Hi, we need our own robot vacuum that also mops, to sell from our web shop at about 60,000 a year. Buyers live in flats with hard floors, a few rugs and often a pet. They want a middle-priced machine that finds its own way, remembers the rooms and returns to its dock. It has to pass under furniture with 85 mm of room and turn round between chair legs 375 mm apart, counting everything rigid that sticks out. It should do at least 0.25 m/s, get over 12 mm door strips, stop at stairs and stop when someone picks it up.

It must sweep, vacuum and mop in one run, with at least 400 ml of dust and 0.35 kg of water on board. We want 1.8 kPa of suction with the inlet sealed and two hours on a charge. The mop mustn't drip while the robot stands still. Keep to 14.4 V, like our other machines, and take no more than 25 W from the charger. It has to work with the dock and 19 V adapter we already sell: a 5.5 x 2.1 mm plug, and two dock contacts 68 mm apart, about 45 mm behind the robot's nose.

Every one goes out singly by courier, and returns eat our margin. Dry weight must stay under 3 kg, and it has to survive a 0.8 m drop in its box. The top should still look good after years of wiping. Owners must be able to clear out hair and change the brushes, filter, mop and battery at home, with a cross-head screwdriver at most.

## Design

**What the floor asks of it**

1. **Load cases.** I plan for 2.5 kg dry. Water adds 0.35 kg and dust about 0.1 kg, so the robot weighs 29 N full. I estimate 6 N of drag from a wet cloth and 1 N of rolling resistance: 7 N of steady push. The hardest moment is a wheel against a 12 mm strip. If the two wheels carry everything, each needs 14.5 N x 25.5 mm = 0.37 N m.

**Fitting three jobs under 85 mm**

2. **Camera, not a laser turret.** The body is 76 mm high, which leaves 9 mm. A usual turret stands about 20 mm above the deck. A camera looking forward and up at 45° from a recess in the top adds nothing.

3. **Roller between the wheels.** The roller lies on the wheels' axle line, so it keeps its height when the body pitches. Further forward, it would take the battery's place. The battery sits ahead of the axle to offset part of the water, whose centre is over 100 mm behind it.

4. **One rear unit for dust and water.** Two separate boxes would need a second latch and double walls. The tank is only 18.5 mm wide beside the dust chamber, and its volume has nothing to spare. So the tank wraps round the chamber, and one catch releases both.

**Moving air and water through a unit that comes out**

5. **Suction.** A 58 mm impeller at 18,000 rpm has a rim speed of 55 m/s. At 55% of ρu², that gives 0.55 x 1.2 x 55² = 2.0 kPa. Air goes from the roller through a silicone bellows into the chamber, up through mesh, sponge and pleated filter, then by a duct to the fan. It leaves through slots in both flanks. The bellows lets the roller tray float without opening the joint.

6. **Water without contacts.** A water pump in the unit would need electrical contacts beside the wet parts. I put an air pump in the body instead, and it pressurises the tank through a check valve. The four outlet valves open at 1.5 kPa. About 50 mm of water gives only 0.5 kPa, so they stay shut once the pump's pressure has gone. The check valve would trap it, so a vent is pressed into the filler plug. A full tank wets the plug, so the vent has a membrane that passes air but no water. At 2 kPa it lets out 10 ml a minute, a twentieth of the pump's 200 ml. A nearly empty tank at 1.5 kPa holds 359 ml x 1.5/100 = 5 ml of extra air, most of which leaves within a minute.

**Hair, edges and rugs**

7. **Roller.** It is 36 mm in diameter and 149 mm long over its flanges. A motor in line with it would cost 38 mm of brush, so the motor rides above, on the floating tray. A 12:32 belt and 12:30 gears give 6.7:1 and 1,200 rpm. The motor's 7 mN m becomes 0.04 N m at 87% efficiency, or 2.2 N at the bristles. The gear that drives it runs in a 6800 ball bearing.

8. **Side brushes.** Two soft hubs with three tufts each sweep a 78.5 mm radius, 49 mm beyond the buffer. Three 11:38 stages give 41:1 and 0.03 N m, which is 0.4 N at the tips.

**Pulling a wet cloth over a door strip**

9. **Wheel drive.** Three stages, 58:1, turn 2.6 mN m into 0.12 N m at 80% efficiency. On a 33 mm radius, two wheels push 7.3 N against the 7 N needed, so the steady margin is thin: the drag must be measured, and above 7.3 N in all, the motors must be stronger. At the strip each wheel needs 0.37 N m, and a wet cloth adds 3 N x 21 mm = 0.06 N m. A peak of 0.4 N m would fall 0.03 N m short, so the motors' current limit is set for 0.48 N m. Gears and grip must be tested at that. Unlike plastics, nylon and acetal, mesh at each stage. The output gear runs in a 688 ball bearing, and the glass-filled nylon gear case is also the trailing arm.

10. **Suspension.** The arm drops the wheel 25 mm. Its spring pulls 0.36 N/mm x 29.7 mm = 10.7 N, which is 7.9 N at the wheel (x 47/64). At full drop only about 3 N is left. The floor is 10 mm up, so the belly slides over a 12 mm strip. Ramps on the rim, caster, roller guard and mop plate lead it up.

**Walls, stairs and hands**

11. **Bumper.** It moves 3.5 mm against about 2 N, and two levers break light barriers.

12. **Cliffs and lifting.** Three infrared sensors look down, at the nose and beside the wheels. The front one is 37 mm ahead of the caster's contact, or 0.12 s at 0.3 m/s. Nothing looks down behind, so the robot may only reverse over floor that it has just crossed. A fall could hurt someone below, so a cliff sensor must go behind each wheel, with a notch in mop plate and cloth through which it sees the floor. Still to be worked out are room for its 41 mm board beside the speaker and the cover's posts, its socket on the main board, and a notch that clears the cloth's hook strip and whose wet edge doesn't read as floor. A switch at each arm acts in the last 3 mm of drop.

**A top that survives wiping and couriers**

13. **Glass on foam tape.** A bare plastic top scratches. Tempered glass, 2 mm thick, costs 313 g and is the part most at risk in a drop. Tape lets glass and cover grow at different rates. The bumper still stands 2.5 mm clear of the glass when fully pushed in. Cover and bumper are PC-ABS for toughness.

**Power and leads**

14. **Supply.** Four 18650 cells give 14.4 V x 3.5 Ah = 50 Wh, or 25 W for two hours. Cells of 2.6 Ah would allow only 18.7 W. The 19 V adapter or two floor pads charge them at 0.6 A.

15. **Leads.** Most leave the main board's edges and run above the modules, with slack at everything that moves. Forks keep them off springs. Neighbouring plugs that could harm each other's circuits are unlike.

**Making 60,000 a year**

- Housings, gears and covers: injection moulded. Ribs, bosses and snaps then cost no extra operation, but walls need draft and even thickness.
- Tyres and brush hubs: moulded over their cores.
- Roller core: extruded and sawn, so its four T-slots run straight through and the strips slide in from the end.
- Blades, scraper, flap, bellows and plug: pressed in rubber or silicone.
- Foam seals and glass tape: die-cut from sheet, so each is flat and even in thickness.
- Springs are coiled, the caster stem is cold headed and the charging pads are stamped.
- Bought: motors, blower, pump, tank vent, bearings, belt, cells, camera, vision module, glass, filters, tufts and 82 tapping screws in two diameters.

**Assembly and service**

1. Fit caster, pads and sensors to the chassis.
2. Lay in the roller unit, then the wheel modules, brush gearboxes, fan and pump.
3. Add the bumper and the main board, and plug in the leads.
4. Slide in the water unit, then plug in the finished top and close it with eight screws from below.
5. Fit battery, door, brushes and mop.

The owner pulls off the roller guard, mop plate and water unit by hand. Each side brush has one screw and the battery door two. Wheel modules lift out once the cover is off and three screws each are undone.

**Check against the brief**

- Height 85 mm: met, 76.2 mm at the button trim.
- Turning in 375 mm: met, 338 mm over the buffer.
- Dry mass 3 kg: met, 2.5 kg.
- Speed 0.25 m/s: met, 0.3 m/s at 87 rpm on a 33 mm radius.
- 12 mm strip: to be tested. With all the weight on the wheels and a wet cloth, each wheel needs 0.37 + 0.06 = 0.43 N m and has 0.48 N m; grip is unproven. A square edge asks for a grip of at least 25.5/21 = 1.2, more than rubber usually gives, so the tyres' lugs must hook over it. If they slip, they must be deeper.
- Finding its way, mapping and docking: to be tested.
- Stairs: missed in reverse, which is unguarded; to be tested going forward.
- Stop when lifted: to be tested.
- Sweeping, vacuuming and mopping in one run: to be tested on hard floors. Rugs are open: nothing lifts the wet cloth, so the map must keep a mopping robot off them. May rugs have a run of their own, with the mop plate off?
- Dust 400 ml: met, about 425 ml: 345 ml below the level of the filter tray and 80 ml above that, behind the tray.
- Water 0.35 kg: to be tested. The tank holds about 0.359 kg when brim-full. With the chamber's rear wall 2 mm further back it would lose 149 x 2 x 48 mm = 14 ml and miss the need. Brim-full is only 9 g over the need, so an ordinary fill must still be weighed.
- Suction 1.8 kPa: to be tested, estimated at 2.0 kPa.
- Two hours: missed at full power, where 2.6 A empties the pack in 1.3 hours. In standard mode it needs an average below 25 W, to be tested. Will the buyer take two hours in standard mode only?
- No dripping: to be tested; once vented, the valves have three times the resting head.
- 14.4 V: met, four cells in series at 3.6 V.
- Charger 25 W: met. 19 V x 0.6 A = 11.4 W, plus about 9 W for the electronics.
- Dock and adapter: met in the sizes given. The jack is 5.5 x 2.1 mm. Pads are 68 mm apart, with centres 44 mm behind the nose. They lie 9.6 mm above the floor, and the buyer must tell us how high the dock's contacts reach.
- Boxed drop of 0.8 m: to be tested, glass first.
- Lasting looks: to be tested for wear; the wiped surface is mostly glass.
- Home service with a screwdriver: met. Roller, filter and mop come out by hand; side brushes and battery take four cross-head screws.
- Middle price: not costed; parts, moulds and assembly must be, before release.

**Open points**

Not yet in the model that follows:

- Holding up release: rear cliff sensors and mop notches, the costing, and the buyer's answers on run time, rugs and the dock's contacts.

design.py (build123d, millimetres) builds the pieces and their assembly, and ends with product, the parts list, where each made piece names the folder of its shop programs. Its other words: bodies: what moves as one, the first standing still; joins: how the copies of a body hold; joints: a tree, each at 0 in the pose drawn; stops: copies that meet at the end of a range; couples: gears, screws, belts and cables; followers: pushed along until they touch; rolls: how it runs on the floor; springs: their two ends; cables: drawn only; order: each copy with the way it comes from, and how far; show: about six seconds of the product at work; along: threaded on before the wire is fixed; bends: pressed aside as the other moves; limbs: a latch, tab or flap that bends as part of its piece; yearly: how many are made in a year; spec: the ratings, loads, sizes and flows of such a product; drives: what moves each axis; tools: tool points with their payload; unit: two parts of one bought reducer or screw. Part 1 of 4:

FILE: design.py
"""Round camera-guided robot vacuum and mop, with the water unit in its rear bay. The nose points to -y; the robot's left is +x."""

from math import acos, atan2, cos, degrees, dist, pi, radians, sin, tan

from build123d import *


def polar(radius, angle, centre=(0, 0)):
    return centre[0] + radius * cos(radians(angle)), centre[1] + radius * sin(radians(angle))


def off_nose(radius, angle):
    """A place on the rim, by its angle from the nose."""
    return polar(radius, angle - 90)


def bearing_of(a, b):
    return degrees(atan2(b[1] - a[1], b[0] - a[0]))


def apex(a, to_a, b, to_b, side=1):
    """The place that lies to_a from a and to_b from b."""
    span = dist(a, b)
    return polar(to_a, bearing_of(a, b) + side * degrees(acos((to_a**2 + span**2 - to_b**2) / (2 * to_a * span))), a)


def both(*places):
    """Places on the left, and their twins on the right."""
    return [(side * x, y) for x, y in places for side in (1, -1)]


def centres(stage):
    module, pinion, wheel = stage
    return module * (pinion + wheel) / 2


def ratio(*stages):
    return stages[0][2] / stages[0][1] * (ratio(*stages[1:]) if stages[1:] else 1)


# Mouldings
WALL, THIN, RIB, DRAFT = 2.2, 1.8, 1.2, 0.6
COVE, RIB_COVE = 1, 0.5  # inside radii between walls, and at the roots of ribs
SHUT_OFF = 3  # the lean of an edge along which the mould's halves shut on each other
BIG, SMALL = 2.9, 2.2  # tapping screws
PILOT = {BIG: 2.3, SMALL: 1.75}
CLEAR = {BIG: 3.2, SMALL: 2.5}
TIGHT, SNUG, SLIP, RUNNING = 0.06, 0.03, 0.04, 0.25  # on the diameter; snug is for knurled pins in stiff plastics
SEAT = 0.1  # a ball bearing's interference in its moulded seat

# Top cover and glass
HEIGHT = 76
GLASS_R, GLASS_T = 147.5, 2
GLASS_TAPE_R, GLASS_TAPE_T = (133, 145), 0.5
DECK = HEIGHT - GLASS_T
CEILING = DECK - WALL
RIB_Z = CEILING - 2
LEDGE_R, LEDGE_Z = 152.4, 72.5
SHELL_R, SHELL_EDGE_Z, SHELL_FOOT = 161.3, 73.9, 18
SHELL_START, END_SLANT = (153, 14), 31
COVER_SCREWS, COVER_SEAT = both((84, -115), (122, -79), (108, 52), (107, 103)), 61
DECK_VENT = (0, 42)  # lets the air out from under the glass
VENT_Y, VENT_Z = (76, 104), range(34, 63, 5)
PANEL_X, PANEL_Y, ROCKER_Z, JACK_Z = -143, 55, 57, 38

# Camera and buttons
BEZEL_R, BEZEL_Y = 38, -23.7
CONE_Y, CONE_HALF = -19.3, (31.5, 27)
LENS, LENS_R, LENS_TILT = (0, 1.2, 68.3), 6, 45
BEZEL_PINS = both((12, -57.5))
BEZEL_GATE = (0, BEZEL_Y - BEZEL_R + 1)  # a tab under its rim
BRACKET_SCREWS, BRACKET_Z, VISION_Z = both((14, 21)), 55, 52
TRIM, TRIM_Y = (52, 26), -95.5
PANEL, PANEL_TOP = (47, 21), 75.2
BUTTONS, BUTTON_R, BUTTON_TRAVEL = both((12.5, TRIM_Y)), 8.5, 0.3
BUTTON_PLAY = 0.3  # under the panel, so that no key is held down
LAMP = (0, -90)
TRIM_GATE = TRIM[1] / 2 - 1.2  # under the ring
KEY_BOARD, KEY_BOARD_Z, KEY_SCREWS = (66, 24), 64.1, both((28.5, TRIM_Y))
BOARD_T, KEY_TOP = 1.6, 70

# Bumper
BUMPER_R, LIP_R, BUMPER_END = 165, 153.5, (153.5, 2.2)
WINDOW_Z, WINDOW_ANGLE, WINDOW_PLAY = (33, 58), 86.2, 0.05
END_LEAN = (HEIGHT - WINDOW_Z[0]) * tan(radians(SHUT_OFF)) / cos(radians(END_SLANT))  # its ends reach so much further back at the foot
SKIRT_R, SKIRT_FOOT, FLANGE_Z = 166.3, 17.5, 23.5
BUFFER_R, BUFFER_Z, BUFFER_ANGLE = 168.8, (27, 32.8), 86.5
BUMPER_TRAVEL = 3.5
BUMPER_SCREWS, BUMPER_SEAT = both(*(off_nose(158.7, a) for a in (9, 42, 76))), 60
TONGUE_POST, TONGUE_SEAT = (56, -129.8), 23.3
SLEEVE_R, SLEEVE_L, SLEEVE_FLANGE = 3, 2.5, 1.2
LEVER_PIVOT, LEVER_TIP, LEVER_EYE, LEVER_ANCHOR = (30, -141), off_nose(161.25, 31.4), (27, -126), (48, -113)
LEVER_REST, LEVER_Z, EYE_R, PEG_R = (66, -137.5), 31.1, 2.4, 1.4
BARRIER_POST, BARRIER_Z, BARRIER_REACH = (71, -120), 17, 8

# Chassis
FLOOR = 10
FLOOR_TOP = FLOOR + WALL
FLAT_R, RIM_R, RIM_Z = 151, 159.4, 20.5
BATTERY, BATTERY_Y, WELL_ROOF = (70, 37.5, 37.5), -80.5, 51.2
PLUG_BAY, PLUG_BAY_AT = (36, 19), (-6, -55.5)  # behind the pack: its plug, a finger on each side of it, and the slack of its lead
DOOR_SCREWS, DOOR_SEAT = both((44, BATTERY_Y)), 14.6
PAD, PAD_SIZE, PAD_T, PAD_BEND, PAD_FOLD = (34, -125), (16, 18), 0.4, 0.4, 3.5
TAG_W, TAG_Z, TAG_SLIT, SLIT_Z = 2.8, 19.5, 1.2, 11  # for a 2.8 push-on receptacle
CLIFFS = [(0, -150.8, 0), (146.8, -22, 90), (-146.8, -22, 90)]  # x, y, turn
CLIFF_CUP, CLIFF_EYE, CLIFF_SEAT, CLIFF_SCREW = (13.2, 7.6), 7.4, 17.8, 17.5
CLIFF_BOARD, CLIFF_T, CLIFF_FLANGE, CLIFF_LEAD = (41, 8.6), 1, 1, 10.5
SPEAKER, SPEAKER_R = (116, 76), 11.5
BOARD_OUTLINE = [(84, -64), (8, -64, 2), (4, -47.5, 2), (-33, -47.5, 2), (-37, -64, 2), (-84, -64), (-84, -100), (-52, -132), (52, -132), (84, -100)]
BOARD_SCREWS, BOARD_RESTS, BOARD_Z = [*both((78, -72), (60, -114)), (-28.5, -56)], [*both((20, -99)), (27, -66)], 56.5
JST_PH, JST_EH, JST_VH = (2, 3.9, 4.5, 6, 8), (2.5, 5, 3.8, 6, 8.1), (3.96, 3.9, 8.5, 10.9, 16.5)  # pitch, width beyond the pins, depth, height bare and mated
PLUG_KINDS = {  # pins, series; neighbours that would harm each other's leads take unlike plugs
    "Two-pin": (2, JST_PH), "Three-pin": (3, JST_PH), "Four-pin": (4, JST_PH), "Five-pin": (5, JST_PH), "Six-pin": (6, JST_PH), "Seven-pin": (7, JST_PH),
    "Motor": (2, JST_EH), "Charging": (3, JST_EH), "Fan": (4, JST_EH),
}
SOCKETS = {  # on the main board: plug, x, y, turn
    "right wheel": ("Six-pin", -64, -68.5, 0), "right lift": ("Two-pin", -52, -68.5, 0), "roller": ("Motor", -44, -68.5, 0), "rocker": ("Two-pin", -36, -68.5, 0),
    "jack": ("Charging", -27, -68.5, 0), "unit": ("Three-pin", -17, -68.5, 0), "vision": ("Four-pin", 6, -68.5, 0),
    "fan": ("Fan", 20, -68.5, 0), "pump": ("Motor", 34, -68.5, 0), "speaker": ("Two-pin", 43, -68.5, 0), "left lift": ("Two-pin", 52, -68.5, 0),
    "left wheel": ("Six-pin", 64, -68.5, 0), "left cliff": ("Five-pin", 79.5, -84, 90), "left brush": ("Motor", 79.5, -95, 90),
    "right cliff": ("Five-pin", -79.5, -84, 90), "right brush": ("Motor", -79.5, -95, 90), "left bump": ("Three-pin", 44, -127.5, 0), "pads": ("Charging", 24, -127.5, 0),
    "front cliff": ("Five-pin", 10, -127.5, 0), "strip": ("Seven-pin", -7, -127.5, 0), "keys": ("Six-pin", -27, -127.5, 0), "right bump": ("Three-pin", -44, -127.5, 0),
}
BATTERY_SOCKET = (PLUG_BAY_AT[0], -53.5)  # under the board
PACK_PINS = [(BATTERY_SOCKET[0] + k * JST_VH[0], BATTERY_SOCKET[1] + 0.55) for k in (1, 0, -1)]  # plus, thermistor, minus
ALLEY, CROSSING, ALLEY_FORK = 98.3, 43.6, -44  # the leads run back between wheel hood and roller drive or pump, and then outward behind the hood

# Caster
CASTER, CASTER_R, CASTER_TRAIL = (0, -124), 17.4, 10
CASTER_WHEEL_R, CASTER_WHEEL_W = 8, 10
FORK_ROOF, FORK_TOP, DOME_Z, THRUST_Z, STEM_D = 17.5, 24, 27, 46, 4
BUSH_R, BUSH_Z, FINGER_X, FINGER_W, BARB_Z = 4, (25.4, 42.4), 8, 6, 35

# Wheel modules; places in the side view are (y, z), and the _X sizes are distances from the middle
WHEEL_R, WHEEL_X, RIM_OUT = 33, (104, 120), 28.5
AXLE, ARM_PIVOT, WHEEL_MOTOR = (0, WHEEL_R), (-64, 19), (-47, 36)
WHEEL_STAGES = (0.5, 11, 42), (0.6, 12, 50), (0.8, 12, 44)  # module, pinion, wheel
SECOND = polar(centres(WHEEL_STAGES[2]), 188, AXLE)
FIRST = apex(WHEEL_MOTOR, centres(WHEEL_STAGES[0]), SECOND, centres(WHEEL_STAGES[1]))
ARM_ROOM = [(*AXLE, 19), (*FIRST, 11.7), (*WHEEL_MOTOR, 12), (*SECOND, 16.2)]
ARM_SCREWS = [polar(22, 35, AXLE), polar(15, 128, WHEEL_MOTOR), polar(16.7, 273, WHEEL_MOTOR)]
ARM_X, ARM_COVER_X, GEAR_X = 121, 133, (123.6, 132.2)
HORN, HORN_STOP, ANCHOR, SPRING_X, HOOK_R = (-58, 66), -37.2, 18, 129.5, 1.9
HOUSING_X, HOUSING_Y, SHOULDER_Z, HOOD_Z = (100.6, 140.2), (-71, 38.5), 59.2, 69.5
HOUSING_SCREWS, EAR_T = [(95, -68), (124, 44), (145.5, 4)], 2.5
LIFT_SWITCH, LIFT_BODY, LIFT_TRAVEL = (116, HORN_STOP + 0.4), (12.8, 5.8, 6.5), 2  # the middle of its face; it lies on the housing
LIFT_Z, LIFT_REACH, LIFT_HOLE, STRIKER_X = SHOULDER_Z + LIFT_BODY[1] / 2, 3.5, (3.25, 4.3), 114
LIFT_PEG, LIFT_SCREW = ((LIFT_SWITCH[0] + way * LIFT_HOLE[0], LIFT_SWITCH[1] + LIFT_HOLE[1]) for way in (1, -1))
MOTOR_R, WHEEL_DROP = 12.2, 22

# Side brushes
BRUSH, SWEEP_R, BRUSH_ANGLE, ARM_Z = (102.5, -94.5), 78.5, 18.5, 6.3
SIDE_STAGE = (0.5, 11, 38)  # three times
SIDE_STEP = centres(SIDE_STAGE)
SIDE_EARS = [(6.5, 16.6), (6.5, -16.6), (3 * SIDE_STEP + 17, 0)]
SIDE_FLOOR, SIDE_SEAT, SIDE_LID, SIDE_MOTOR_Z = 15, 26.4, 28.4, 30.4
SIDE_GEAR_Z, BRUSH_SQUARE = (17.2, 20.8, 24.4), 4.4

# Roller unit
ROLLER_R, ROLLER_HALF, TUBE_R, TUBE_HALF, TWIST = 18, 75, 9, 72.5, 36
TUBE_BORE, T_SLOT, T_NECK, T_LIP = 9, (1.6, 5), 2.4, 1.3
ROLLER, TRAY_PIVOT, TRAY_FLOAT = (0, ROLLER_R), (-50, 15), 5.7
TRAY_R, TRAY_X, TRAY_Z = 21.5, 80, TRAY_PIVOT[1]
TRAY_SCREWS = both((25, 17.8))
THROAT_HALF, THROAT_Z, THROAT_Y, THROAT_PRESS = 42, (21, 39.3), 25.5, 1.3
FOLD, FOLD_DEPTH, FOLDS = 3.2, 3.3, 3  # of the bellows
BULKHEAD_Y, BULKHEAD_TOP, COLLAR_Y, COLLAR = (34.6, 36.8), 49, 38.6, (4.4, 5.7)  # the collar's inside and outside, beyond the tray's spigot
LATCH_X, GUARD_Z, SKID_X, SKID_TIP = 60, 4.5, 54.4, (-36, 11)
GUARD_TAB, SCRAPER_STUDS = (66.5, 79, 28), [(x, 17.2) for x in range(-70, 71, 20)]
KEEPER_X, KEEPER_Z, KEEPER_PITCH, KEEPER_T = 61.5, 17.7, 12, 2
ROLLER_STAGE, PULLEYS, BELT_PITCH, BELT_CENTRES, BELT_SETTING = (0.7, 12, 30), (12, 32), 2, 26.2, 0.4
ROLLER_MOTOR = (-22, 49.5)
IDLER = apex(ROLLER, centres(ROLLER_STAGE), ROLLER_MOTOR, BELT_CENTRES, -1)
PULLEY_R = [teeth * BELT_PITCH / (2 * pi) - 0.25 for teeth in PULLEYS]
DRIVE_ROOM = [(*ROLLER, 11.7), (*IDLER, 12), (*ROLLER_MOTOR, 10.9)]
DRIVE_SCREWS = [polar(14.9, 0, ROLLER), polar(15.2, 50, IDLER), polar(14.9, 222, ROLLER)]
DRIVE_GEAR_X, BELT_X, DRIVE_COVER_X, ROLLER_SQUARE = 82.5, 88.3, 94.2, 6
IDLER_PIN_X = (TRAY_X - 4.2, 98)

# Fan, duct and pump
FAN, FAN_Z, FAN_INLET_R = (52, -29), (45.5, 56.5), 12
IMPELLER_R, VOLUTE_R, VOLUTE_AT, FAN_MOUTH = 29, 34, (1.8, 1.2), (-27, 20)  # the mouth's end and its inner side
FAN_EARS = [polar(41.5, 20), polar(38.5, 215), polar(39.5, 300)]
SPACER_Z, WASHER_T = (FAN_Z[0] + 0.3, FAN_Z[0] + 5.7), 0.8
DUCT_Z, DUCT_HALF, DUCT_END, DUCT_EAR_Z = (58.5, 68.7), 19.8, 37.8, 60.5
FAN_SEAL_T, DUCT_SEAL_T, LID_SEAL_T, TRAY_SEAL_T = 3, 5, 2.5, 1.5  # foam, each squeezed by a quarter to a third
DUCT_SCREWS = [(27.5, 24), (76.5, -12), (76.5, -44)]
PUMP_X, PUMP_Z, PUMP_SCREWS = 85, 57, [(94.5, 10), (94.5, 24)]

# Water unit
UNIT_HALF, UNIT_FRONT, UNIT_Z, UNIT_TOP = 95, 41.5, (12.4, 63), 69.5
BAY_FRONT, UNIT_TRAVEL, UNIT_OVERTRAVEL = 37.6, 130, 1.2  # its seals press it back against the catch
DUST_HALF, DUST_REAR, CURB_Z = 72.5, 120, 65.8
RUNNERS = (22, 64)
INLET, OUTLET = (-40, 23, 40, 37.5), (34, 56.5, 66, 64)  # x and z
FLAP_Y, FLAP_ROOT, FLAP_STUDS, FLAP_OPEN = UNIT_FRONT + 2.2, 41, [(x, 43.2) for x in (-34, 0, 34)], 70
FILTER_FRONT, FILTER_REAR, FILTER_Z = UNIT_FRONT + 3, 88, 46
FILTER_Y = (FILTER_FRONT + FILTER_REAR) / 2
FILTER_STOP, FILTER_STOP_Z = FILTER_REAR - 0.5, 60  # the foot and the top of two ribs whose drafted faces hold the tray against its seal
HINGE, KNUCKLE_X, LUG_X, HINGE_PIN, LID_OPEN = (127, 67.5), (58, 65), (65.3, 69.3), (1.5, 10), 163
CLASP_HALF, CLASP_GAP, CLASP_T, CLASP_Z, CLASP_TIP, CLASP_OPEN = 12, 5.5, 1.2, 55, (39, 50.5), 4.6
CLASP_Y, CLASP_BITE = UNIT_FRONT - 0.85, 0.75  # its inner face at the bar, and how far the tub's pad reaches over that
FILLER, NOZZLES = (84.5, 108), both((83, 75), (30, 136))
CATCH_Y, CATCH_Z, CATCH_SEAT, CATCH_TRAVEL = (147.8, 158.95), 50, 40, 2.7
CATCH_LEG, CATCH_FOOT = (12.1, 14.1), 43.5  # pressed right down, it leaves 0.8 under its feet for the gate's stub
CATCH_AT, NOSE_Z, NOSE_RAMP = (0, 156), (69.2, 72), 27
NOSE_Y = CATCH_Y[1] - 0.7 - (NOSE_Z[1] - NOSE_Z[0]) / tan(radians(NOSE_RAMP))
FLAG_POST, FLAG_Z = (-91, 26), 36
MOP_SCREWS, MOP_Z, MOP_TOP, MOP_FRONT = [*both((55, 85)), (0, 134)], 3, 9, 44.5
MOP_RIBS, MOP_LIP, MOP_SLIDE = (40, 70, 110), (56.5, 1), 9
JAW_X, JAW_T, KNOB_R, KNOB_Y, KNOB_BITE = SLEEVE_R + 0.15, 2.2, 1, 2.15, 0.55  # the jaws hold the plate against the cloth's drag when the robot backs


# ---------------------------------------------------------------- sketches


def discs(places, radius):
    with BuildSketch() as s:
        with Locations(*places):
            Circle(radius)
    return s.sketch


def disc(radius, at=(0, 0)):
    return discs([at], radius)


def outline(*corners, r=0):
    """A polygon. A third number on a corner rounds it; r rounds the others."""
    turning = sum(a[0] * b[1] - b[0] * a[1] for a, b in zip(corners, corners[1:] + corners[:1]))
    with BuildSketch() as s:
        Polygon(*[c[:2] for c in (corners if turning > 0 else corners[::-1])], align=None)
        for c in corners:
            if radius := c[2] if len(c) > 2 else r:
                fillet(s.vertices().sort_by_distance((*c[:2], 0))[0], radius)
    return s.sketch


def rect(x0, y0, x1, y1, r=0):
    return outline((x0, y0), (x1, y0), (x1, y1), (x0, y1), r=r)


def plate(size, at=(0, 0), r=0, turned=0):
    return Pos(*at) * Rot(0, 0, turned) * rect(-size[0] / 2, -size[1] / 2, size[0] / 2, size[1] / 2, r)


def hull(*circles, grow=0):
    """The outline of a band round circles (x, y, r) that are listed anticlockwise."""
    rings = [(c[:2], c[2] + grow) for c in circles]
    pairs = list(zip(rings, rings[1:] + rings[:1]))
    normals = [bearing_of(a, b) - degrees(acos((ra - rb) / dist(a, b))) for (a, ra), (b, rb) in pairs]
    with BuildSketch() as s:
        with BuildLine():
            for k, ((a, ra), (b, rb)) in enumerate(pairs):
                start, sweep = normals[k - 1], (normals[k] - normals[k - 1]) % 360
                ThreePointArc(*(polar(ra, start + sweep * t, a) for t in (0, 0.5, 1)))
                Line(polar(ra, normals[k], a), polar(rb, normals[k], b))
        make_face()
    return s.sketch


def stadium(size, at=(0, 0), grow=0):
    reach = (size[0] - size[1]) / 2
    return hull((at[0] - reach, at[1], size[1] / 2), (at[0] + reach, at[1], size[1] / 2), grow=grow)


def cornered(sketch, *corners):
    """The sketch with these corners rounded, amply enough for the draft and for a radius at the floor."""
    with BuildSketch() as s:
        add(sketch)
        fillet([s.vertices().sort_by_distance((*corner, 0))[0] for corner in corners], COVE + 0.6)
    return s.sketch


def union(sketches):
    first, *rest = sketches
    return first + rest if rest else first


def twin(sketch):
    """A sketch and its mirror image across the middle."""
    return sketch + sketch.mirror(Plane.YZ)


def nose_sector(angle):
    edge = off_nose(200, angle)
    return outline((0, 0), (-edge[0], edge[1]), (-edge[0], -200), (edge[0], -200), edge)


def slanted_half(through, way, shift=0):
    """All that lies behind (way 1) or ahead of (way -1) the slanted joint between bumper and rear shell."""
    inner, outer = (polar(d, END_SLANT, (through[0], through[1] + shift)) for d in (-15, 25))
    return outline(inner, outer, (outer[0], way * 180), (-outer[0], way * 180), (-outer[0], outer[1]), (-inner[0], inner[1]))


def teeth(module, count, pinion):
    """A 20 degree involute gear with one tooth on +x. Pinions are shifted out by 0.35 module, wheels in by as much."""
    shift, pressure, pitch = 0.35 if pinion else -0.35, radians(20), module * count / 2
    base, tip, root = pitch * cos(pressure), pitch + module * (shift + (0.85 if pinion else 1)), pitch + module * (shift - 1.25)
    involute = lambda a: tan(a) - a
    half = lambda r: degrees((pi / 2 + 2 * shift * tan(pressure) - 0.09) / count + involute(pressure) - involute(acos(min(base / r, 1))))
    start = base if base > root + 0.15 else root
    flank = [start, (start + tip) / 2, tip]
    tooth = [Edge.make_three_point_arc(*(polar(r, way * half(r)) for r in flank)) for way in (-1, 1)]
    tooth += [Edge.make_line(polar(root, way * half(start)), polar(start, way * half(start))) for way in (-1, 1) if start > root]
    tooth += [Edge.make_line(polar(tip, -half(tip)), polar(tip, half(tip))), Edge.make_line(polar(root, half(start)), polar(root, 360 / count - half(start)))]
    return Face(Wire([edge.rotate(Axis.Z, k * 360 / count) for k in range(count) for edge in tooth]))


# ---------------------------------------------------------------- features, added to the part that is being built

SIDE, FRONT = Plane.YZ, Plane.XZ  # sketches in (y, z) along +x; sketches in (x, z) along -y


def prism(sketch, start, end, angle=DRAFT, on=Plane.XY):
    """The sketch extruded from start to end, narrowing by the draft angle as it goes."""
    solids = []
    for face in sketch.faces():
        solid = Solid.extrude(face.moved(Pos(0, 0, start)), (0, 0, end - start))
        if angle:
            sides = [f for f in solid.faces() if abs(f.normal_at().Z) < 0.5]
            solid = solid.draft(sides, Plane((0, 0, start), z_dir=(0, 0, end - start)), angle)
        solids.append(solid.moved(on.location))
    return solids


def revolved(profile, at=((0, 0),), on=Plane.XY):
    """A profile of (r, z) corners turned about upright axes."""
    solid = Solid.revolve(outline(*profile).face().moved(Plane.XZ.location), 360, Axis.Z).rotate(Axis.Z, 97)
    return [solid.moved(on.location * Pos(*place)) for place in at]


def common(solids, others):
    return [piece for a in solids for b in others if (found := a & b) for piece in found.solids()]


def pad(sketch, start, end, angle=DRAFT, on=Plane.XY):
    add(prism(sketch, start, end, angle, on))


def pad_both_ways(sketch, start, parting, end, on=Plane.XY, mode=Mode.ADD):
    """Drafted away from a parting line on either side."""
    halves = prism(sketch, parting, start, on=on) + prism(sketch, parting, end, on=on)
    add(halves[0].fuse(*halves[1:]).solids(), mode=mode)


def pocket(sketch, start, end, angle=DRAFT, on=Plane.XY):
    add(prism(sketch, start, end, angle, on), mode=Mode.SUBTRACT)


def edges_at(shape, level, on=Plane.XY):
    return [edge for edge in shape.edges() if all(abs(on.to_local_coords(edge @ t).Z - level) < 0.001 for t in (0, 0.4, 1))]


def hollow(sketch, start, end, radius=COVE, angle=DRAFT, on=Plane.XY):
    """A pocket whose walls run into its floor with a radius."""
    add([core.fillet(radius, edges_at(core, end, on)) for core in prism(sketch, start, end, angle, on)], mode=Mode.SUBTRACT)


def cove(part, radius, *places):
    """Rounds the inside corner that lies nearest to each place, as far as it runs on smoothly."""
    fillet([part.edges().sort_by_distance(place)[0] for place in places], radius)


def trim(sketch, start, end, angle=DRAFT, on=Plane.XY):
    add(prism(sketch, start, end, angle, on), mode=Mode.INTERSECT)


def turn(*profile, at=((0, 0),), on=Plane.XY, mode=Mode.ADD):
    add(revolved(profile, at, on), mode=mode)


def holes(places, d, start, end, on=Plane.XY, lead=0.0, angle=0):
    """Holes with a lead-in chamfer at the start; drafted ones have their size at half depth."""
    step, flare = lead if end > start else -lead, abs(end - start) / 2 * tan(radians(angle))
    mouth = [(d / 2 + flare + lead, start), (d / 2 + flare, start + step)] if lead else [(d / 2 + flare, start)]
    turn((0, start), *mouth, (d / 2 - flare, end), (0, end), at=places, on=on, mode=Mode.SUBTRACT)


def pilots(places, screw, start, end, on=Plane.XY):
    """Cored holes for tapping screws."""
    holes(places, PILOT[screw], start, end, on, 0.2, 0.8)


def pegs(places, radius, root, tip, on=Plane.XY, angle=1):
    """Drafted posts that have this radius at the tip."""
    turn((0, root), (radius + abs(tip - root) * tan(radians(angle)), root), (radius, tip), (0, tip), at=places, on=on)


def bosses(places, screw, root, tip, depth, on=Plane.XY, radius=None):
    """Screw bosses with cored pilot holes."""
    pegs(places, radius or screw + 0.2, root, tip, on)
    pilots(places, screw, tip, tip + (depth if root > tip else -depth), on)


def posts(places, radius, root, tip, on=Plane.XY, blend=COVE):
    """Pegs that run into the face they stand on with a radius."""
    foot, sunk = radius + abs(tip - root) * tan(radians(1)), root - 0.5 if tip > root else root + 0.5
    turn((0, sunk), (foot + blend + 0.1, sunk), (foot + blend + 0.1, root), (foot, root, blend), (radius, tip), (0, tip), at=places, on=on)


def floor_walls(solids, radius=COVE):
    """Walls on the chassis floor, with a radius round their feet."""
    for wall in solids:
        rim = wall.faces().sort_by(Axis.Z)[0].outer_wire().offset_2d(radius + 0.5)
        footed = wall + Solid.extrude(Face(rim), (0, 0, WALL))
        add(footed.fillet(radius, [edge for edge in edges_at(footed, FLOOR_TOP) if wall.distance_to(edge @ 0.5) < 0.01]))


def towers(places, screw, tip, depth, radius=None):
    """Bosses on the chassis floor; tall ones are cored from below."""
    radius, core_top = radius or screw + 0.3, tip - depth - 1.5
    posts(places, radius, FLOOR_TOP, tip)
    pilots(places, screw, tip, tip - depth)
    if core_top > FLOOR_TOP:
        bore = max(radius - 1.4, 1.1)
        turn((0, FLOOR), (bore + (core_top - FLOOR) * tan(radians(1)), FLOOR), (bore, core_top, RIB_COVE), (0, core_top), at=places, mode=Mode.SUBTRACT)


def along_lens(depth):
    """The plane square to the camera's axis, so far behind the lens window's face."""
    return Plane(LENS, x_dir=(1, 0, 0), z_dir=(0, -sin(radians(LENS_TILT)), cos(radians(LENS_TILT)))).offset(-depth)


# ---------------------------------------------------------------- top cover and what it carries


def cover_notches():
    """The openings in the cover's skirts: behind the bumper, and for the water unit. Both widen downward."""
    front, rear = nose_sector(80) & rect(-170, -180, 170, -22), rect(-UNIT_HALF - 0.5, 118, UNIT_HALF + 0.5, 167)
    return prism(front, 68, SHELL_FOOT - 2, -SHUT_OFF) + prism(rear, UNIT_TOP + 0.3, SHELL_FOOT - 2, -SHUT_OFF)


def cover_ports(side):
    """Exhaust slots in each flank; on the right also the recess for rocker switch and jack."""
    slots = union([rect(VENT_Y[0], z - 1.3, VENT_Y[1], z + 1.3, 1) for z in VENT_Z])
    ports = prism(slots, side * 146, side * 117, on=SIDE)
    if side < 0:
        recess = prism(rect(PANEL_Y - 12.5, 28, PANEL_Y + 12.5, CEILING - 0.2, 2), -166, PANEL_X, on=SIDE)[0]
        ports += [recess.fillet(COVE, edges_at(recess, PANEL_X, SIDE))]
        ports += prism(plate((19 - TIGHT, 12.7 - TIGHT), (PANEL_Y, ROCKER_Z)) + disc(4.1, (PANEL_Y, JACK_Z)), PANEL_X, PANEL_X + 3, 0, SIDE)
    return ports


def glass_tape_ring(grow=0):
    return disc(GLASS_TAPE_R[1] + grow) - disc(GLASS_TAPE_R[0] - grow)


def make_top_cover():
    with BuildPart() as p:
        turn((0, DECK), (GLASS_R, DECK), (GLASS_R + 0.1, LEDGE_Z), (LEDGE_R, LEDGE_Z, 0.5), (LEDGE_R + 0.55, 22), (0, 22))
        # Rear shell: a border beside the glass, a groove, and the sloping rim
        rim = [(GLASS_R - 1, SHELL_FOOT), (GLASS_R - 1, DECK), (GLASS_R + 0.3, DECK), (GLASS_R + 0.4, 75.5), (151.2, 75.5), (151.5, 74.4), (152.2, 74.4), (152.5, HEIGHT),
               (153.3, HEIGHT), (SHELL_R, SHELL_EDGE_Z, 0.9), (SHELL_R + 0.8, SHELL_FOOT)]
        add(common(revolved(rim), prism(slanted_half(SHELL_START, 1), SHELL_FOOT, HEIGHT + 1)))
        turn((0, CEILING), (145.6, CEILING), (145.7, LEDGE_Z - 2), (LEDGE_R - 2.1, LEDGE_Z - 2, COVE), (LEDGE_R - 1.5, 17), (0, 17), mode=Mode.SUBTRACT)
        room = [(140, CEILING), (147.6, CEILING), (148.8, 73.3), (150, 73.3), (151, 72.3), (152.6, 72.3), (154, 73.4), (SHELL_R - WALL, 72.2, COVE), (SHELL_R - WALL + 0.8, 17), (140, 17)]
        add(common(revolved(room), prism(slanted_half(SHELL_START, 1, 3.1), 17, HEIGHT)), mode=Mode.SUBTRACT)
        add(common(revolved([corner[:2] for corner in room]), prism(plate((15, 10), CATCH_AT), UNIT_TOP, HEIGHT)), mode=Mode.SUBTRACT)  # for the catch's nose
        pocket(disc(RIM_R + 0.3), 17, 22)
        add(cover_notches(), mode=Mode.SUBTRACT)
        # Stiffening ribs, and four runners that press the dust lid onto its seal
        grid = [rect(x - RIB / 2, -150, x + RIB / 2, 150) for x in (-90, -44, 44, 90)] + [rect(-150, y - RIB / 2, 150, y + RIB / 2) for y in (-116, -78, 33, 72, 112)]
        pad(union(grid) & disc(144), CEILING, RIB_Z, 0)
        for x, end in both(*((x, (143**2 - x**2) ** 0.5) for x in RUNNERS)):
            pad(outline((UNIT_FRONT + 3, CEILING), (UNIT_FRONT + 3, UNIT_TOP), (end - 8, UNIT_TOP), (end, CEILING)), x - RIB / 2, x + RIB / 2, 0, SIDE)
        bosses(COVER_SCREWS[:-2], BIG, CEILING, COVER_SEAT, 10)
        bosses(COVER_SCREWS[-2:], BIG, DECK - 0.5, COVER_SEAT, 10)
        bosses(KEY_SCREWS, SMALL, CEILING, KEY_BOARD_Z + BOARD_T, 6)
        bosses(BRACKET_SCREWS, SMALL, CEILING, BRACKET_Z + THIN, 14)
        bosses(DUCT_SCREWS, SMALL, CEILING, DUCT_EAR_Z + THIN, 9.5)
        # Wall behind the switch recess
        add(common(prism(rect(-165, PANEL_Y - 14.8, PANEL_X + 2.3, PANEL_Y + 14.8, 2), 73.6, 26), revolved([(130, 20), (SHELL_R - 1, 20), (SHELL_R - 1, 73.6), (147, 73.6), (145, 72), (130, 72)])))
        cove(p, COVE, *((*place, ROCKER_Z) for place in (*both((SHELL_R - 3, SHELL_START[1] + 7)), (7 - SHELL_R, PANEL_Y - 14.8))))
        add(cover_ports(1) + cover_ports(-1), mode=Mode.SUBTRACT)
        pocket(disc(33.8, (0, -21.5)) + discs(BUTTONS, BUTTON_R + 1.3) + discs(BEZEL_PINS, 1.1) + disc(3, DECK_VENT), CEILING, DECK, 0)
        pocket(plate((8, 5), LAMP), CEILING, DECK, 0)
        pocket(plate((4.4, 3.6), BEZEL_GATE, 0.5) + disc(1.1, (0, TRIM_Y + TRIM_GATE)), CEILING, DECK, 0)  # for the stubs of their gates
        pocket(glass_tape_ring(0.5), DECK, DECK - GLASS_TAPE_T, 5)
    return p.part


def make_glass():
    with BuildPart() as p:
        turn((0, DECK), (GLASS_R, DECK), (GLASS_R, HEIGHT - 0.5), (GLASS_R - 0.5, HEIGHT), (0, HEIGHT))
        pocket(disc(BEZEL_R + 0.4, (0, BEZEL_Y)) + stadium(TRIM, (0, TRIM_Y), 0.3), DECK, HEIGHT, 0)
    return p.part


def make_glass_tape():
    """Double-sided foam tape in a groove of the deck: it holds the glass, and gives as the cover grows and shrinks under it."""
    with BuildPart() as p:
        pad(glass_tape_ring(), 0, GLASS_TAPE_T, 0)
    return p.part


def make_camera_bezel():
    with BuildPart() as p:
        turn((0, DECK), (BEZEL_R, DECK), (BEZEL_R, HEIGHT, 0.4), (0, HEIGHT), at=[(0, BEZEL_Y)])
        with BuildSketch(Plane.XY.offset(DECK)):
            with Locations((0, CONE_Y + 0.9)):
                Ellipse(CONE_HALF[0] + 0.7, CONE_HALF[1] + 1.2)
        with BuildSketch(along_lens(2.6)):
            Circle(LENS_R + 1.6)
        loft(ruled=True)
        with BuildSketch(Plane.XY.offset(HEIGHT + 0.1)):
            with Locations((0, CONE_Y - 0.1)):
                Ellipse(CONE_HALF[0] + 0.3, CONE_HALF[1] + 0.2)
        with BuildSketch(along_lens(1)):
            Circle(LENS_R + 0.5)
        loft(ruled=True, mode=Mode.SUBTRACT)
        pocket(disc(3, (0, 2.4)), HEIGHT, BRACKET_Z, 0)
        pegs(BEZEL_PINS, 0.95, DECK, CEILING)
        pad(plate((3.4, 1.9), BEZEL_GATE), DECK, DECK - 1.4)
    return p.part


def make_lens_window():
    with BuildPart() as p:
        turn((0, -1), (LENS_R, -1), (LENS_R, -0.2), (LENS_R - 0.2, 0), (2.9, 0), (2.6, -0.4), (1.4, -0.4), (0.7, -0.15), (0, -0.1))
    return p.part


def make_camera():
    with BuildPart() as p:
        pad(plate((11, 11), r=1), -9, -8, 0)
        pad(plate((8.5, 8.5), r=0.6), -8, -5, 0)
        turn((0, -5), (3.2, -5), (3.2, -2.8), (1.6, -2.8), (1.2, -3.2), (0, -3))
    return p.part


def make_camera_bracket():
    """A plate with a hollow ramp, whose seat aims and locates the camera."""
    back, top = along_lens(7.6), BRACKET_Z + THIN
    foot, crest = (back.from_local_coords((0, v)) for v in (-10, 6.5))
    with BuildPart() as p:
        pad(rect(-18, -4, 18, 26, 3), BRACKET_Z, top, 0)
        ramp = outline((foot.Y, foot.Z), (crest.Y, crest.Z), (crest.Y + 3.8, crest.Z), (crest.Y + 4, foot.Z))
        add(common(prism(ramp, -9, 9, 0, SIDE), prism(rect(-7.5, -5, 7.5, 20), BRACKET_Z, 70)))
        pocket(rect(-5.6, -5.6, 5.6, 9) + rect(-3, -8.6, 3, 0), 0, -1.4, 0.8, back)  # open at the top, and below for the flat cable
        low, high = (along_lens(9 + THIN).from_local_coords((0, v)) for v in (-9.5, 6.2))
        core = outline((low.Y, low.Z), (high.Y, high.Z), (high.Y + 0.2, low.Z))
        add(common(prism(core, -9, 9, 0, SIDE), prism(rect(-5.8, -5, 5.8, 20), BRACKET_Z - 2, 70)), mode=Mode.SUBTRACT)
        pegs(BRACKET_SCREWS, 2.6, BRACKET_Z, VISION_Z + BOARD_T)
        pegs(both((14, 0)), 1.5, BRACKET_Z, VISION_Z + BOARD_T)
        holes(BRACKET_SCREWS, CLEAR[SMALL], top, VISION_Z)
    return p.part


def make_vision_module():
    """Mapping processor with memory and Wi-Fi."""
    with BuildPart() as p:
        pad(rect(-19, -22, 19, 25, 2), 0, BOARD_T, 0)
        pad(plate((14, 14), (-7, 4)) + plate((8, 13), (9, 4)) + plate((13, 11), (-8, -13)), 0, -1.6, 0)
        pad(plate((10, 4), (6, -19)) + plate((14, 3), (-6, -8)), BOARD_T, BOARD_T + 2.5, 0)
        holes(BRACKET_SCREWS, CLEAR[SMALL], 0, BOARD_T)
    return p.part


def make_button_trim():
    with BuildPart() as p:
        pad(stadium(TRIM), DECK, HEIGHT + 0.2, 1)
        pocket(stadium(PANEL, grow=0.05), DECK, HEIGHT, 0)
        pocket(stadium(TRIM, grow=-0.7), HEIGHT + 0.2, PANEL_TOP - 0.2, 60)
    return p.part


def make_button_panel():
    with BuildPart() as p:
        pad(stadium(PANEL, (0, TRIM_Y)) - discs(BUTTONS, BUTTON_R + 0.2) - disc(1, LAMP), DECK, PANEL_TOP, 0)
    return p.part


def make_button():
    flange = DECK - BUTTON_PLAY
    under = flange - 1.2
    with BuildPart() as p:
        turn((0, KEY_TOP), (1.2, KEY_TOP), (1.3, 74.3), (BUTTON_R - 1.4, 74.3), (BUTTON_R - 1.3, under), (BUTTON_R + 1, under), (BUTTON_R + 1, flange),
             (BUTTON_R, flange), (BUTTON_R, HEIGHT - 0.5), (BUTTON_R - 0.4, HEIGHT - 0.1), (0, HEIGHT - 0.1))
        pocket(rect(BUTTON_R + 0.5, -5, BUTTON_R + 2, 5), flange, under, 0)  # a flat for the gate's stub
    return p.part


def make_light_pipe():
    with BuildPart() as p:
        turn((0, 68), (1.3, 68), (1.6, DECK), (1 - SLIP / 2, DECK), (1 - SLIP / 2, PANEL_TOP), (0, PANEL_TOP))
    return p.part


def make_button_board():
    with BuildPart() as p:
        pad(plate(KEY_BOARD, (0, TRIM_Y), 2) - discs(KEY_SCREWS, 1.35), 0, BOARD_T, 0)
    return p.part


def make_key_switch():
    with BuildPart() as p:
        pad(plate((6, 6)), 0, 3.4, 0)
        holes([(0, 0)], 3.6, 3.4, 2.2)
    return p.part


def make_key_plunger():
    with BuildPart() as p:
        pad(disc(1.75), 2.2 + BUTTON_TRAVEL, KEY_TOP - KEY_BOARD_Z - BOARD_T, 0)
    return p.part


# ---------------------------------------------------------------- bumper


def bumper_radius(z):
    """The bumper's outer face leans out by one degree on its way down."""
    return BUMPER_R + (73.6 - z) * tan(radians(1))


def bumper_room():
    return revolved([(0, WINDOW_Z[0] - 1), (bumper_radius(WINDOW_Z[0] - 1) - 2, WINDOW_Z[0] - 1), (bumper_radius(72) - 2, 72, COVE), (LIP_R, 74), (0, 74)])


def window_opening(shrink=0):
    """Its ends lean."""
    return prism(nose_sector(WINDOW_ANGLE - shrink), *WINDOW_Z, SHUT_OFF)


def bumper_half():
    """All that lies ahead of the bumper's ends."""
    return prism(slanted_half(BUMPER_END, -1, END_LEAN), WINDOW_Z[0], HEIGHT + 1, SHUT_OFF)


def make_bumper():
    with BuildPart() as p:
        turn((LIP_R, WINDOW_Z[0]), (bumper_radius(WINDOW_Z[0]), WINDOW_Z[0]), (BUMPER_R, 73.6, 1), (LIP_R + 0.5, HEIGHT), (LIP_R, HEIGHT - 0.4))
        add(bumper_room(), mode=Mode.SUBTRACT)
        add(bumper_half(), mode=Mode.INTERSECT)
        add(window_opening(), mode=Mode.SUBTRACT)
        bosses(BUMPER_SCREWS, SMALL, 73.6, BUMPER_SEAT, 12)
    return p.part


def make_bumper_window():
    low, high = WINDOW_Z
    with BuildPart() as p:
        turn((bumper_radius(low) - 2, low), (bumper_radius(low), low), (bumper_radius(high - 0.5), high - 0.5), (bumper_radius(high) - 0.5, high), (bumper_radius(high) - 2, high))
        add(window_opening(WINDOW_PLAY), mode=Mode.INTERSECT)
    return p.part


def make_bumper_skirt():
    top, flange_top = WINDOW_Z[0], FLANGE_Z + 2
    x, y = TONGUE_POST
    with BuildPart() as p:
        turn((SKIRT_R - 2, SKIRT_FOOT), (SKIRT_R - 0.8, SKIRT_FOOT), (SKIRT_R - 0.3, SKIRT_FOOT + 0.5), (SKIRT_R, FLANGE_Z), (SKIRT_R - 0.1, top), (SKIRT_R - 2, top),
             (SKIRT_R - 2.1, flange_top, COVE), (159.8, flange_top), (159.8, FLANGE_Z), (SKIRT_R - 2.1, FLANGE_Z, COVE))
        pad_both_ways(slanted_half(BUMPER_END, -1, END_LEAN), SKIRT_FOOT - 1, FLANGE_Z, top + 1, mode=Mode.INTERSECT)
        # Two slotted tongues with edge ribs, and hollow pillars for the screws
        tongues = union([hull((s * x, y + 0.3, 6), (s * x, y - 30, 6)) for s in (1, -1)]) & disc(162)
        slots = union([hull((s * x, y, SLEEVE_R + 0.15), (s * x, y - BUMPER_TRAVEL + 0.3, SLEEVE_R + 0.15)) for s in (1, -1)])
        pad(tongues - Pos(0, -0.15) * slots, FLANGE_Z, flange_top, 0)
        pad(twin(union([plate((RIB, 40), (x + way * 5.25, y - 20)) for way in (1, -1)])) & disc(SKIRT_R - 1), flange_top, flange_top + 3, 2)
        pegs(BUMPER_SCREWS, 3.7, FLANGE_Z, BUMPER_SEAT)
        pocket(discs(BUMPER_SCREWS, 2.7), FLANGE_Z, BUMPER_SEAT - THIN)
        holes(BUMPER_SCREWS, CLEAR[SMALL], BUMPER_SEAT, BUMPER_SEAT - 3)
        # The fine seam at the nose
        pocket(outline((0, -SKIRT_R + 0.6), (-0.7, -SKIRT_R - 0.4), (0.7, -SKIRT_R - 0.4)), SKIRT_FOOT, top, 0)
    return p.part


def make_buffer():
    low, high = BUFFER_Z
    with BuildPart() as p:
        turn((SKIRT_R - 0.04, low), (BUFFER_R, low), (BUFFER_R - 0.1, high - 0.4), (BUFFER_R - 0.5, high), (SKIRT_R - 0.1, high))
        trim(nose_sector(BUFFER_ANGLE), low, high)
    return p.part


def make_sensor_strip():
    """A flexible strip of infrared emitters and receivers behind the window."""
    face = lambda z: bumper_radius(z) - 2
    with BuildPart() as p:
        turn((face(39) - 0.4, 39), (face(39), 39), (face(51), 51), (face(51) - 0.4, 51))
        trim(nose_sector(84), 39, 51, 0)
        pad(union([plate((9, 3.4), off_nose(face(45) - 1.9, a), turned=a) for a in (-81, -55, -28, 0, 28, 55, 81)]), 42, 48, 0)
        pad(plate((10, 3), off_nose(face(45) - 1.7, -16), turned=-16), 42, 47, 0)
    return p.part


def make_bumper_arm():
    """Alike on both faces, so that it serves both sides; the spring hooks into the eye of its tail."""
    flag = (BARRIER_POST[0], BARRIER_POST[1] - BARRIER_REACH - 3.5)
    with BuildPart() as p:
        shape = hull((*LEVER_PIVOT, 5.5), (*LEVER_TIP, 3)) + hull((*LEVER_PIVOT, 4.5), (*LEVER_EYE, EYE_R)) + plate((4, 9), (flag[0], flag[1] - 1.5), 1)
        pad(shape - disc(SLEEVE_R + RUNNING / 2, LEVER_PIVOT) - disc(1, LEVER_EYE), -WALL / 2, WALL / 2, 0)
        for way in (1, -1):
            pad(plate((1.5, 5), flag), 0, way * 9)
    return p.part


def make_sleeve():
    with BuildPart() as p:
        top = SLEEVE_L + SLEEVE_FLANGE
        turn((1.6, 0), (SLEEVE_R - 0.3, 0), (SLEEVE_R, 0.3), (SLEEVE_R, SLEEVE_L), (4.5, SLEEVE_L), (4.5, top), (1.6, top))
    return p.part


def make_light_barrier():
    """Slotted infrared interrupter with a screw ear at the origin."""
    with BuildPart() as p:
        pad(plate((12, 6), (0, -BARRIER_REACH)), 0, 10, 0)
        pocket(plate((4, 8), (0, -BARRIER_REACH)), 10, 3, 0)
        pad(hull((0, 0, 2.8), (0, -7, 2.8)) - disc(CLEAR[SMALL] / 2), 0, 2, 0)
    return p.part


# ---------------------------------------------------------------- chassis and what is fitted to it


def side_places(places):
    """Places given in a side gearbox's own frame, for the left and the right one."""
    return [(side * (BRUSH[0] - x), BRUSH[1] - side * y) for x, y in places for side in (1, -1)]


def cliff_screws():
    return [polar(way * CLIFF_SCREW, turned, (x, y)) for x, y, turned in CLIFFS for way in (1, -1)]


def keeper_screws():
    return both(*((KEEPER_X, TRAY_PIVOT[0] + way * KEEPER_PITCH / 2) for way in (1, -1)))


def fan_posts():
    return [(FAN[0] + x, FAN[1] + y) for x, y in FAN_EARS]


def underside():
    """All that lies below the floor, its ramp and its rim."""
    return revolved([(0, 0), (0, FLOOR), (FLAT_R, FLOOR), (RIM_R - 0.1, 18.3), (RIM_R, RIM_Z), (175, RIM_Z), (175, 0)])


def well_outline(grow):
    """The pack's place, with the bay for its plug."""
    return plate((BATTERY[0] + 2.6 + 2 * grow, BATTERY[1] + 2.1 + 2 * grow), (0, BATTERY_Y), 2 + grow) + plate((PLUG_BAY[0] + 2 * grow, PLUG_BAY[1] + 2 * grow), PLUG_BAY_AT, 2 + grow)


def socket_window(grow=0):
    return plate((14 + grow, 10.5 + grow), BATTERY_SOCKET, 1)


def finger_slots(grow=0):
    return Pos(*CASTER) * twin(plate((2.1 + grow, FINGER_W + 0.6 + grow), (FINGER_X - 0.95, 0)))


def throat_outline(grow=0):
    """The spigot of the roller tray, in (x, z)."""
    return rect(-THROAT_HALF - grow, THROAT_Z[0] - grow, THROAT_HALF + grow, THROAT_Z[1] + grow, 3 + grow)


def bulkhead_window():
    return prism(throat_outline(COLLAR[0] + 0.05), -COLLAR_Y, 0.5 - BULKHEAD_Y[0], on=FRONT)

def make_chassis():
    curb_z, bay = ARM_PIVOT[1], UNIT_HALF + 0.5
    with BuildPart() as p:
        turn((0, FLOOR), (RIM_R + 1, FLOOR), (RIM_R + 1, FLOOR_TOP), (0, FLOOR_TOP))
        # Rear bay: walls, guide rails, end stops, and ledges that carry the water unit
        walls = rect(-bay - 2.9, BAY_FRONT, bay + 2.9, 170) - rect(-bay, BAY_FRONT + 2.7, bay, 171, COVE + 0.6) - rect(-52, 0, 52, 50) - plate((4, 20), (FLAG_POST[0], BAY_FRONT))
        floor_walls(prism(walls & disc(RIM_R - 0.8), FLOOR, 51.5))
        rail = UNIT_HALF - 0.25
        pad(twin(outline((rail - 1, FLOOR + 1), (bay + 1, FLOOR + 1), (bay + 1, 15), (rail, 15), (rail, FLOOR_TOP, RIB_COVE), (rail - 1, FLOOR_TOP))), -UNIT_FRONT, -118, 0, FRONT)
        pad(twin(rect(66, BAY_FRONT + 1, 68, UNIT_FRONT + 0.45 - UNIT_OVERTRAVEL)), FLOOR_TOP, 15, 0)
        for side in (1, -1):
            pad(outline((UNIT_FRONT + 3, FLOOR_TOP), (119, FLOOR_TOP), (116, UNIT_Z[0]), (UNIT_FRONT + 3, UNIT_Z[0])), side * 89.5, side * 92.5, 0, SIDE)
        # Bulkhead; the cuff of the bellows is stretched over the collar of its window
        floor_walls(prism(rect(-54.6, BULKHEAD_Y[0], 54.6, BAY_FRONT + 1.5) - rect(-52.4, BULKHEAD_Y[1], 52.4, 50), FLOOR, BULKHEAD_TOP))
        pad(throat_outline(COLLAR[1]), 0.5 - BULKHEAD_Y[1], -COLLAR_Y, 0, FRONT)
        add(bulkhead_window(), mode=Mode.SUBTRACT)
        pocket(outline((BULKHEAD_Y[1], FLOOR_TOP), (53, FLOOR_TOP - 0.3), (53, FLOOR_TOP)), -50, 50, 0, SIDE)
        # Floor ribs
        floor_walls(prism(rect(-98, -34, 83, -34 + RIB) - twin(rect(51.5, -40, 60, -30)) + union([rect(x, -59, x + RIB, -33.5) for x in (-30, -0.6, 30)]), FLOOR, 15.5), RIB_COVE)
        # Curbs that carry the wheel housings and the lower halves of the arm bearings, whose closed ends keep the pins in
        curb = rect(HOUSING_X[0], HOUSING_Y[0], HOUSING_X[1], HOUSING_Y[1], 4)
        floor_walls(prism(twin(curb + rect(HOUSING_X[0] - 1.8, ARM_PIVOT[0] - 3, HOUSING_X[1] + 1.8, ARM_PIVOT[0] + 3)), curb_z, FLOOR, -DRAFT))
        towers(both(*HOUSING_SCREWS), BIG, curb_z, 7.7)
        # The floor ramps up to its rim, except in the bay
        rim = [(FLAT_R - 3, FLOOR), (RIM_R + 1, FLOOR), (RIM_R + 1, RIM_Z), (RIM_R - 2.1, RIM_Z), (RIM_R - WALL, 19.2), (FLAT_R - 0.9, FLOOR_TOP, COVE), (FLAT_R - 3, FLOOR_TOP)]
        add(common(revolved(rim), prism(disc(170) - rect(-bay - 1, BAY_FRONT, bay + 1, 180), FLOOR - 1, RIM_Z + 1, 0)))
        # Battery well and the seats of its door
        nooks = [(PLUG_BAY_AT[0] + way * (PLUG_BAY[0] / 2 + WALL), BATTERY_Y + BATTERY[1] / 2 + WALL) for way in (1, -1)]
        floor_walls(prism(cornered(well_outline(WALL), *nooks), FLOOR, WELL_ROOF + 2))
        pegs(BOARD_RESTS, 1.2, WELL_ROOF + 1, BOARD_Z)
        floor_walls(prism(union([hull((x, y, 7), (x * 0.86, y, 7)) for x, y in DOOR_SCREWS]), FLOOR, DOOR_SEAT + 2))
        posts(DOOR_SCREWS, 3.1, DOOR_SEAT + 2, DOOR_SEAT + 9)
        towers(BOARD_SCREWS, BIG, BOARD_Z, 10)
        hollow(well_outline(0), FLOOR, WELL_ROOF)
        pocket(plate((2 * DOOR_SCREWS[0][0], 8.4), (0, BATTERY_Y)), FLOOR, FLOOR_TOP + 0.1, 0)
        pocket(discs(DOOR_SCREWS, 5), FLOOR, DOOR_SEAT)
        pilots(DOOR_SCREWS, BIG, DOOR_SEAT, DOOR_SEAT + 9)
        pocket(socket_window(), WELL_ROOF, WELL_ROOF + 2, 0)
        # Caster socket: a dome, a chimney whose roof bears the stem's tip, and slots and ledges for the fingers of the bush
        turn((0, FLOOR), (CASTER_R + 4, FLOOR), (CASTER_R + 4, FLOOR_TOP), (CASTER_R + 2.9, FLOOR_TOP, COVE), (CASTER_R + 2.7, DOME_Z + 2, 3),
             (BUSH_R + 1.7, DOME_Z + 2, RIB_COVE), (BUSH_R + 1.45, THRUST_Z + 2), (0, THRUST_Z + 2), at=[CASTER])
        turn((0, FLOOR), (CASTER_R + 1.7, FLOOR), (CASTER_R + 0.9, FLOOR + 1.6), (CASTER_R + 0.7, DOME_Z, 1), (0, DOME_Z), at=[CASTER], mode=Mode.SUBTRACT)
        holes([CASTER], 2 * BUSH_R - 0.1, DOME_Z, THRUST_Z, lead=0.4, angle=DRAFT)
        pad(Pos(*CASTER) * twin(plate((2, FINGER_W + 2), (FINGER_X + 1.1, 0))), DOME_Z + 2, BARB_Z)
        pocket(finger_slots(), DOME_Z, DOME_Z + 2, 0)
        # Cliff sensor chimneys; a bar in each keeps the lamp's light from the receiver
        pad(union([plate((2 * CLIFF_EYE + CLIFF_CUP[0] + 3.4, CLIFF_CUP[1] + 3.2), (x, y), 2, turned) for x, y, turned in CLIFFS]), CLIFF_SEAT, FLOOR, -DRAFT)
        pocket(union([plate((CLIFF_BOARD[0] + 1, CLIFF_BOARD[1] + 0.6), (x, y), 1, turned) for x, y, turned in CLIFFS]), RIM_Z + 1, CLIFF_SEAT)
        towers(cliff_screws(), SMALL, CLIFF_SEAT, 5)
        # Saddles and rests of the roller tray
        pad(twin(plate((7, KEEPER_PITCH + 5.4), (KEEPER_X, TRAY_PIVOT[0]), 2.5)), FLOOR, KEEPER_Z)
        for side in (1, -1):
            pocket(rect(TRAY_PIVOT[0] - 2.65, TRAY_Z - 2.55, TRAY_PIVOT[0] + 2.65, 30, 2.4), side * (KEEPER_X - 5), side * (KEEPER_X + 5), 0, SIDE)
        pilots(keeper_screws(), SMALL, KEEPER_Z, FLOOR_TOP)
        pad(twin(plate((8, 2.4), (LATCH_X, 30.5))), FLOOR, TRAY_Z)
        # Posts
        towers(side_places(SIDE_EARS), SMALL, SIDE_SEAT, 7)
        towers(both(TONGUE_POST), BIG, TONGUE_SEAT, 7, 4.2)
        towers(both(LEVER_PIVOT), BIG, LEVER_Z - SLEEVE_L / 2, 7, 3.9)
        pegs(both(LEVER_ANCHOR), PEG_R - 0.15, FLOOR, LEVER_Z + 8)
        pad(twin(plate((6.5, 1.6), LEVER_ANCHOR, turned=bearing_of(LEVER_EYE, LEVER_ANCHOR))), FLOOR, LEVER_Z - 2.2)
        pegs(both(LEVER_REST), 1.2, FLOOR, LEVER_Z - SLEEVE_L / 2)
        towers(both(BARRIER_POST), SMALL, BARRIER_Z, 5.3)
        pegs(both(*((BARRIER_POST[0] + way * 4.05, BARRIER_POST[1] - 3.5) for way in (1, -1))), 1.1, FLOOR, BARRIER_Z + 2)
        towers([FLAG_POST], SMALL, FLAG_Z, 6, 2.8)
        towers(fan_posts(), BIG, SPACER_Z[0], 9, 3.6)
        towers(PUMP_SCREWS, SMALL, PUMP_Z - 1, 9, 2.9)
        pad(twin(plate((2.4, 8), (COVER_SCREWS[4][0], CROSSING))), FLOOR, 68)  # forks for the leads
        pocket(twin(plate((6, 3), (COVER_SCREWS[4][0], CROSSING))), 68, 49)
        posts(COVER_SCREWS, 4.7, FLOOR_TOP, COVER_SEAT)
        pocket(discs(COVER_SCREWS, 3.5), FLOOR, COVER_SEAT - WALL)
        holes(COVER_SCREWS, CLEAR[BIG], COVER_SEAT, COVER_SEAT - 3)
        # Rests under the ends of the bumper, and the speaker's seat
        pad((disc(RIM_R - 0.1) - disc(RIM_R - 2)) & twin(plate((12, 12), BUMPER_SCREWS[4])), RIM_Z, TONGUE_SEAT, 0)
        posts([SPEAKER], SPEAKER_R + 1.5, FLOOR_TOP, FLOOR_TOP + 2.5, blend=RIB_COVE)
        pocket(disc(SPEAKER_R + 0.1, SPEAKER), FLOOR_TOP + 2.5, FLOOR_TOP, 0)
        # Openings in the floor
        pocket(twin(rect(HOUSING_X[0] + 2, HOUSING_Y[0] + 2, HOUSING_X[1] - 2, HOUSING_Y[1] - 2, 2)), curb_z, FLOOR - 1)
        for side in (1, -1):
            pocket(disc(1.5 + RUNNING / 2, ARM_PIVOT), side * (HOUSING_X[0] - 0.35), side * (HOUSING_X[1] + 0.35), 0, SIDE)
        pocket(twin(rect(HOUSING_X[0] - 1, -57, HOUSING_X[0] + 3, -28)), curb_z, 15)
        pocket(outline((83, -28), (83, 28), (-85, 28), (-85, 21.5), (-98.6, 21.5), (-98.6, -28), r=2) + twin(rect(SKID_X - 2, SKID_TIP[0] - 1.5, SKID_X + 2, -20)), FLOOR_TOP, FLOOR, 0)
        pocket(twin(rect(GUARD_TAB[0] - 0.5, 20, GUARD_TAB[1] + 2, GUARD_TAB[2] + 9, 2)), FLOOR_TOP + 0.5, FLOOR, 0)  # for a finger behind each tab of the guard
        pocket(outline((88, 52, 6), (88, 170), (-88, 170), (-88, 52, 6)), FLOOR_TOP, FLOOR, 0)
        pocket(union([plate((CLIFF_CUP[0] + 0.5, CLIFF_CUP[1] + 0.4), polar(way * CLIFF_EYE, turned, (x, y)), 1, turned) for x, y, turned in CLIFFS for way in (1, -1)]), CLIFF_SEAT, FLOOR - 1)
        grille = discs([SPEAKER] + [polar(r, a, SPEAKER) for r, step in ((4, 60), (8, 30)) for a in range(0, 360, step)], 0.9)
        pad_slots = plate((PAD_SIZE[0] + 0.3, PAD_SIZE[1] + 0.2), PAD) - plate((PAD_SIZE[0] + 1, PAD_SIZE[1] - 2.2), PAD)
        pocket(twin(pad_slots + disc(5.4, BRUSH)) + grille, FLOOR_TOP, FLOOR, 0)
        add(underside(), mode=Mode.SUBTRACT)
    return p.part


def make_battery():
    """Four 18650 cells, two by two, in shrink wrap."""
    with BuildPart() as p:
        pad(plate(BATTERY[1:], (0, BATTERY[2] / 2), 9), -BATTERY[0] / 2, BATTERY[0] / 2, 0, SIDE)
    return p.part


def make_battery_pad():
    with BuildPart() as p:
        pad(plate((50, 18), r=2), 0, 2, 0)
    return p.part


def make_battery_door():
    with BuildPart() as p:
        pad(well_outline(-0.3) + plate((2 * DOOR_SCREWS[0][0], 7.8), (0, BATTERY_Y)), FLOOR, FLOOR_TOP, 0)
        pegs(DOOR_SCREWS, 4.65, FLOOR, DOOR_SEAT)
        holes(DOOR_SCREWS, 6.2, FLOOR, DOOR_SEAT - 2)
        holes(DOOR_SCREWS, CLEAR[BIG], FLOOR, DOOR_SEAT)
    return p.part


def pad_tag():
    """The slits in a pad's rear tab, and the tag that stands between them."""
    y = PAD_SIZE[1] / 2
    return prism(rect(-TAG_W / 2 - TAG_SLIT, 0, TAG_W / 2 + TAG_SLIT, y + 1), SLIT_Z, TAG_Z, 0), prism(rect(-TAG_W / 2, y - PAD_T, TAG_W / 2, y), SLIT_Z, TAG_Z, 0)


def make_charging_pad():
    """It lies under the floor; its tabs come up through two slots and are folded over, all but the tag for its lead."""
    half, outer, fold = PAD_SIZE[1] / 2, PAD_BEND + PAD_T, PAD_SIZE[1] / 2 - PAD_FOLD
    slits, tag = pad_tag()
    with BuildPart() as p:
        band = rect(-half, FLOOR - PAD_T, half, FLOOR_TOP + PAD_T, outer) - rect(PAD_T - half, FLOOR, half - PAD_T, FLOOR_TOP, PAD_BEND)
        pad(band - rect(-fold, FLOOR + 1, fold, FLOOR_TOP + 1), -PAD_SIZE[0] / 2, PAD_SIZE[0] / 2, 0, SIDE)
        add(slits, mode=Mode.SUBTRACT)
        add(tag)
    return p.part
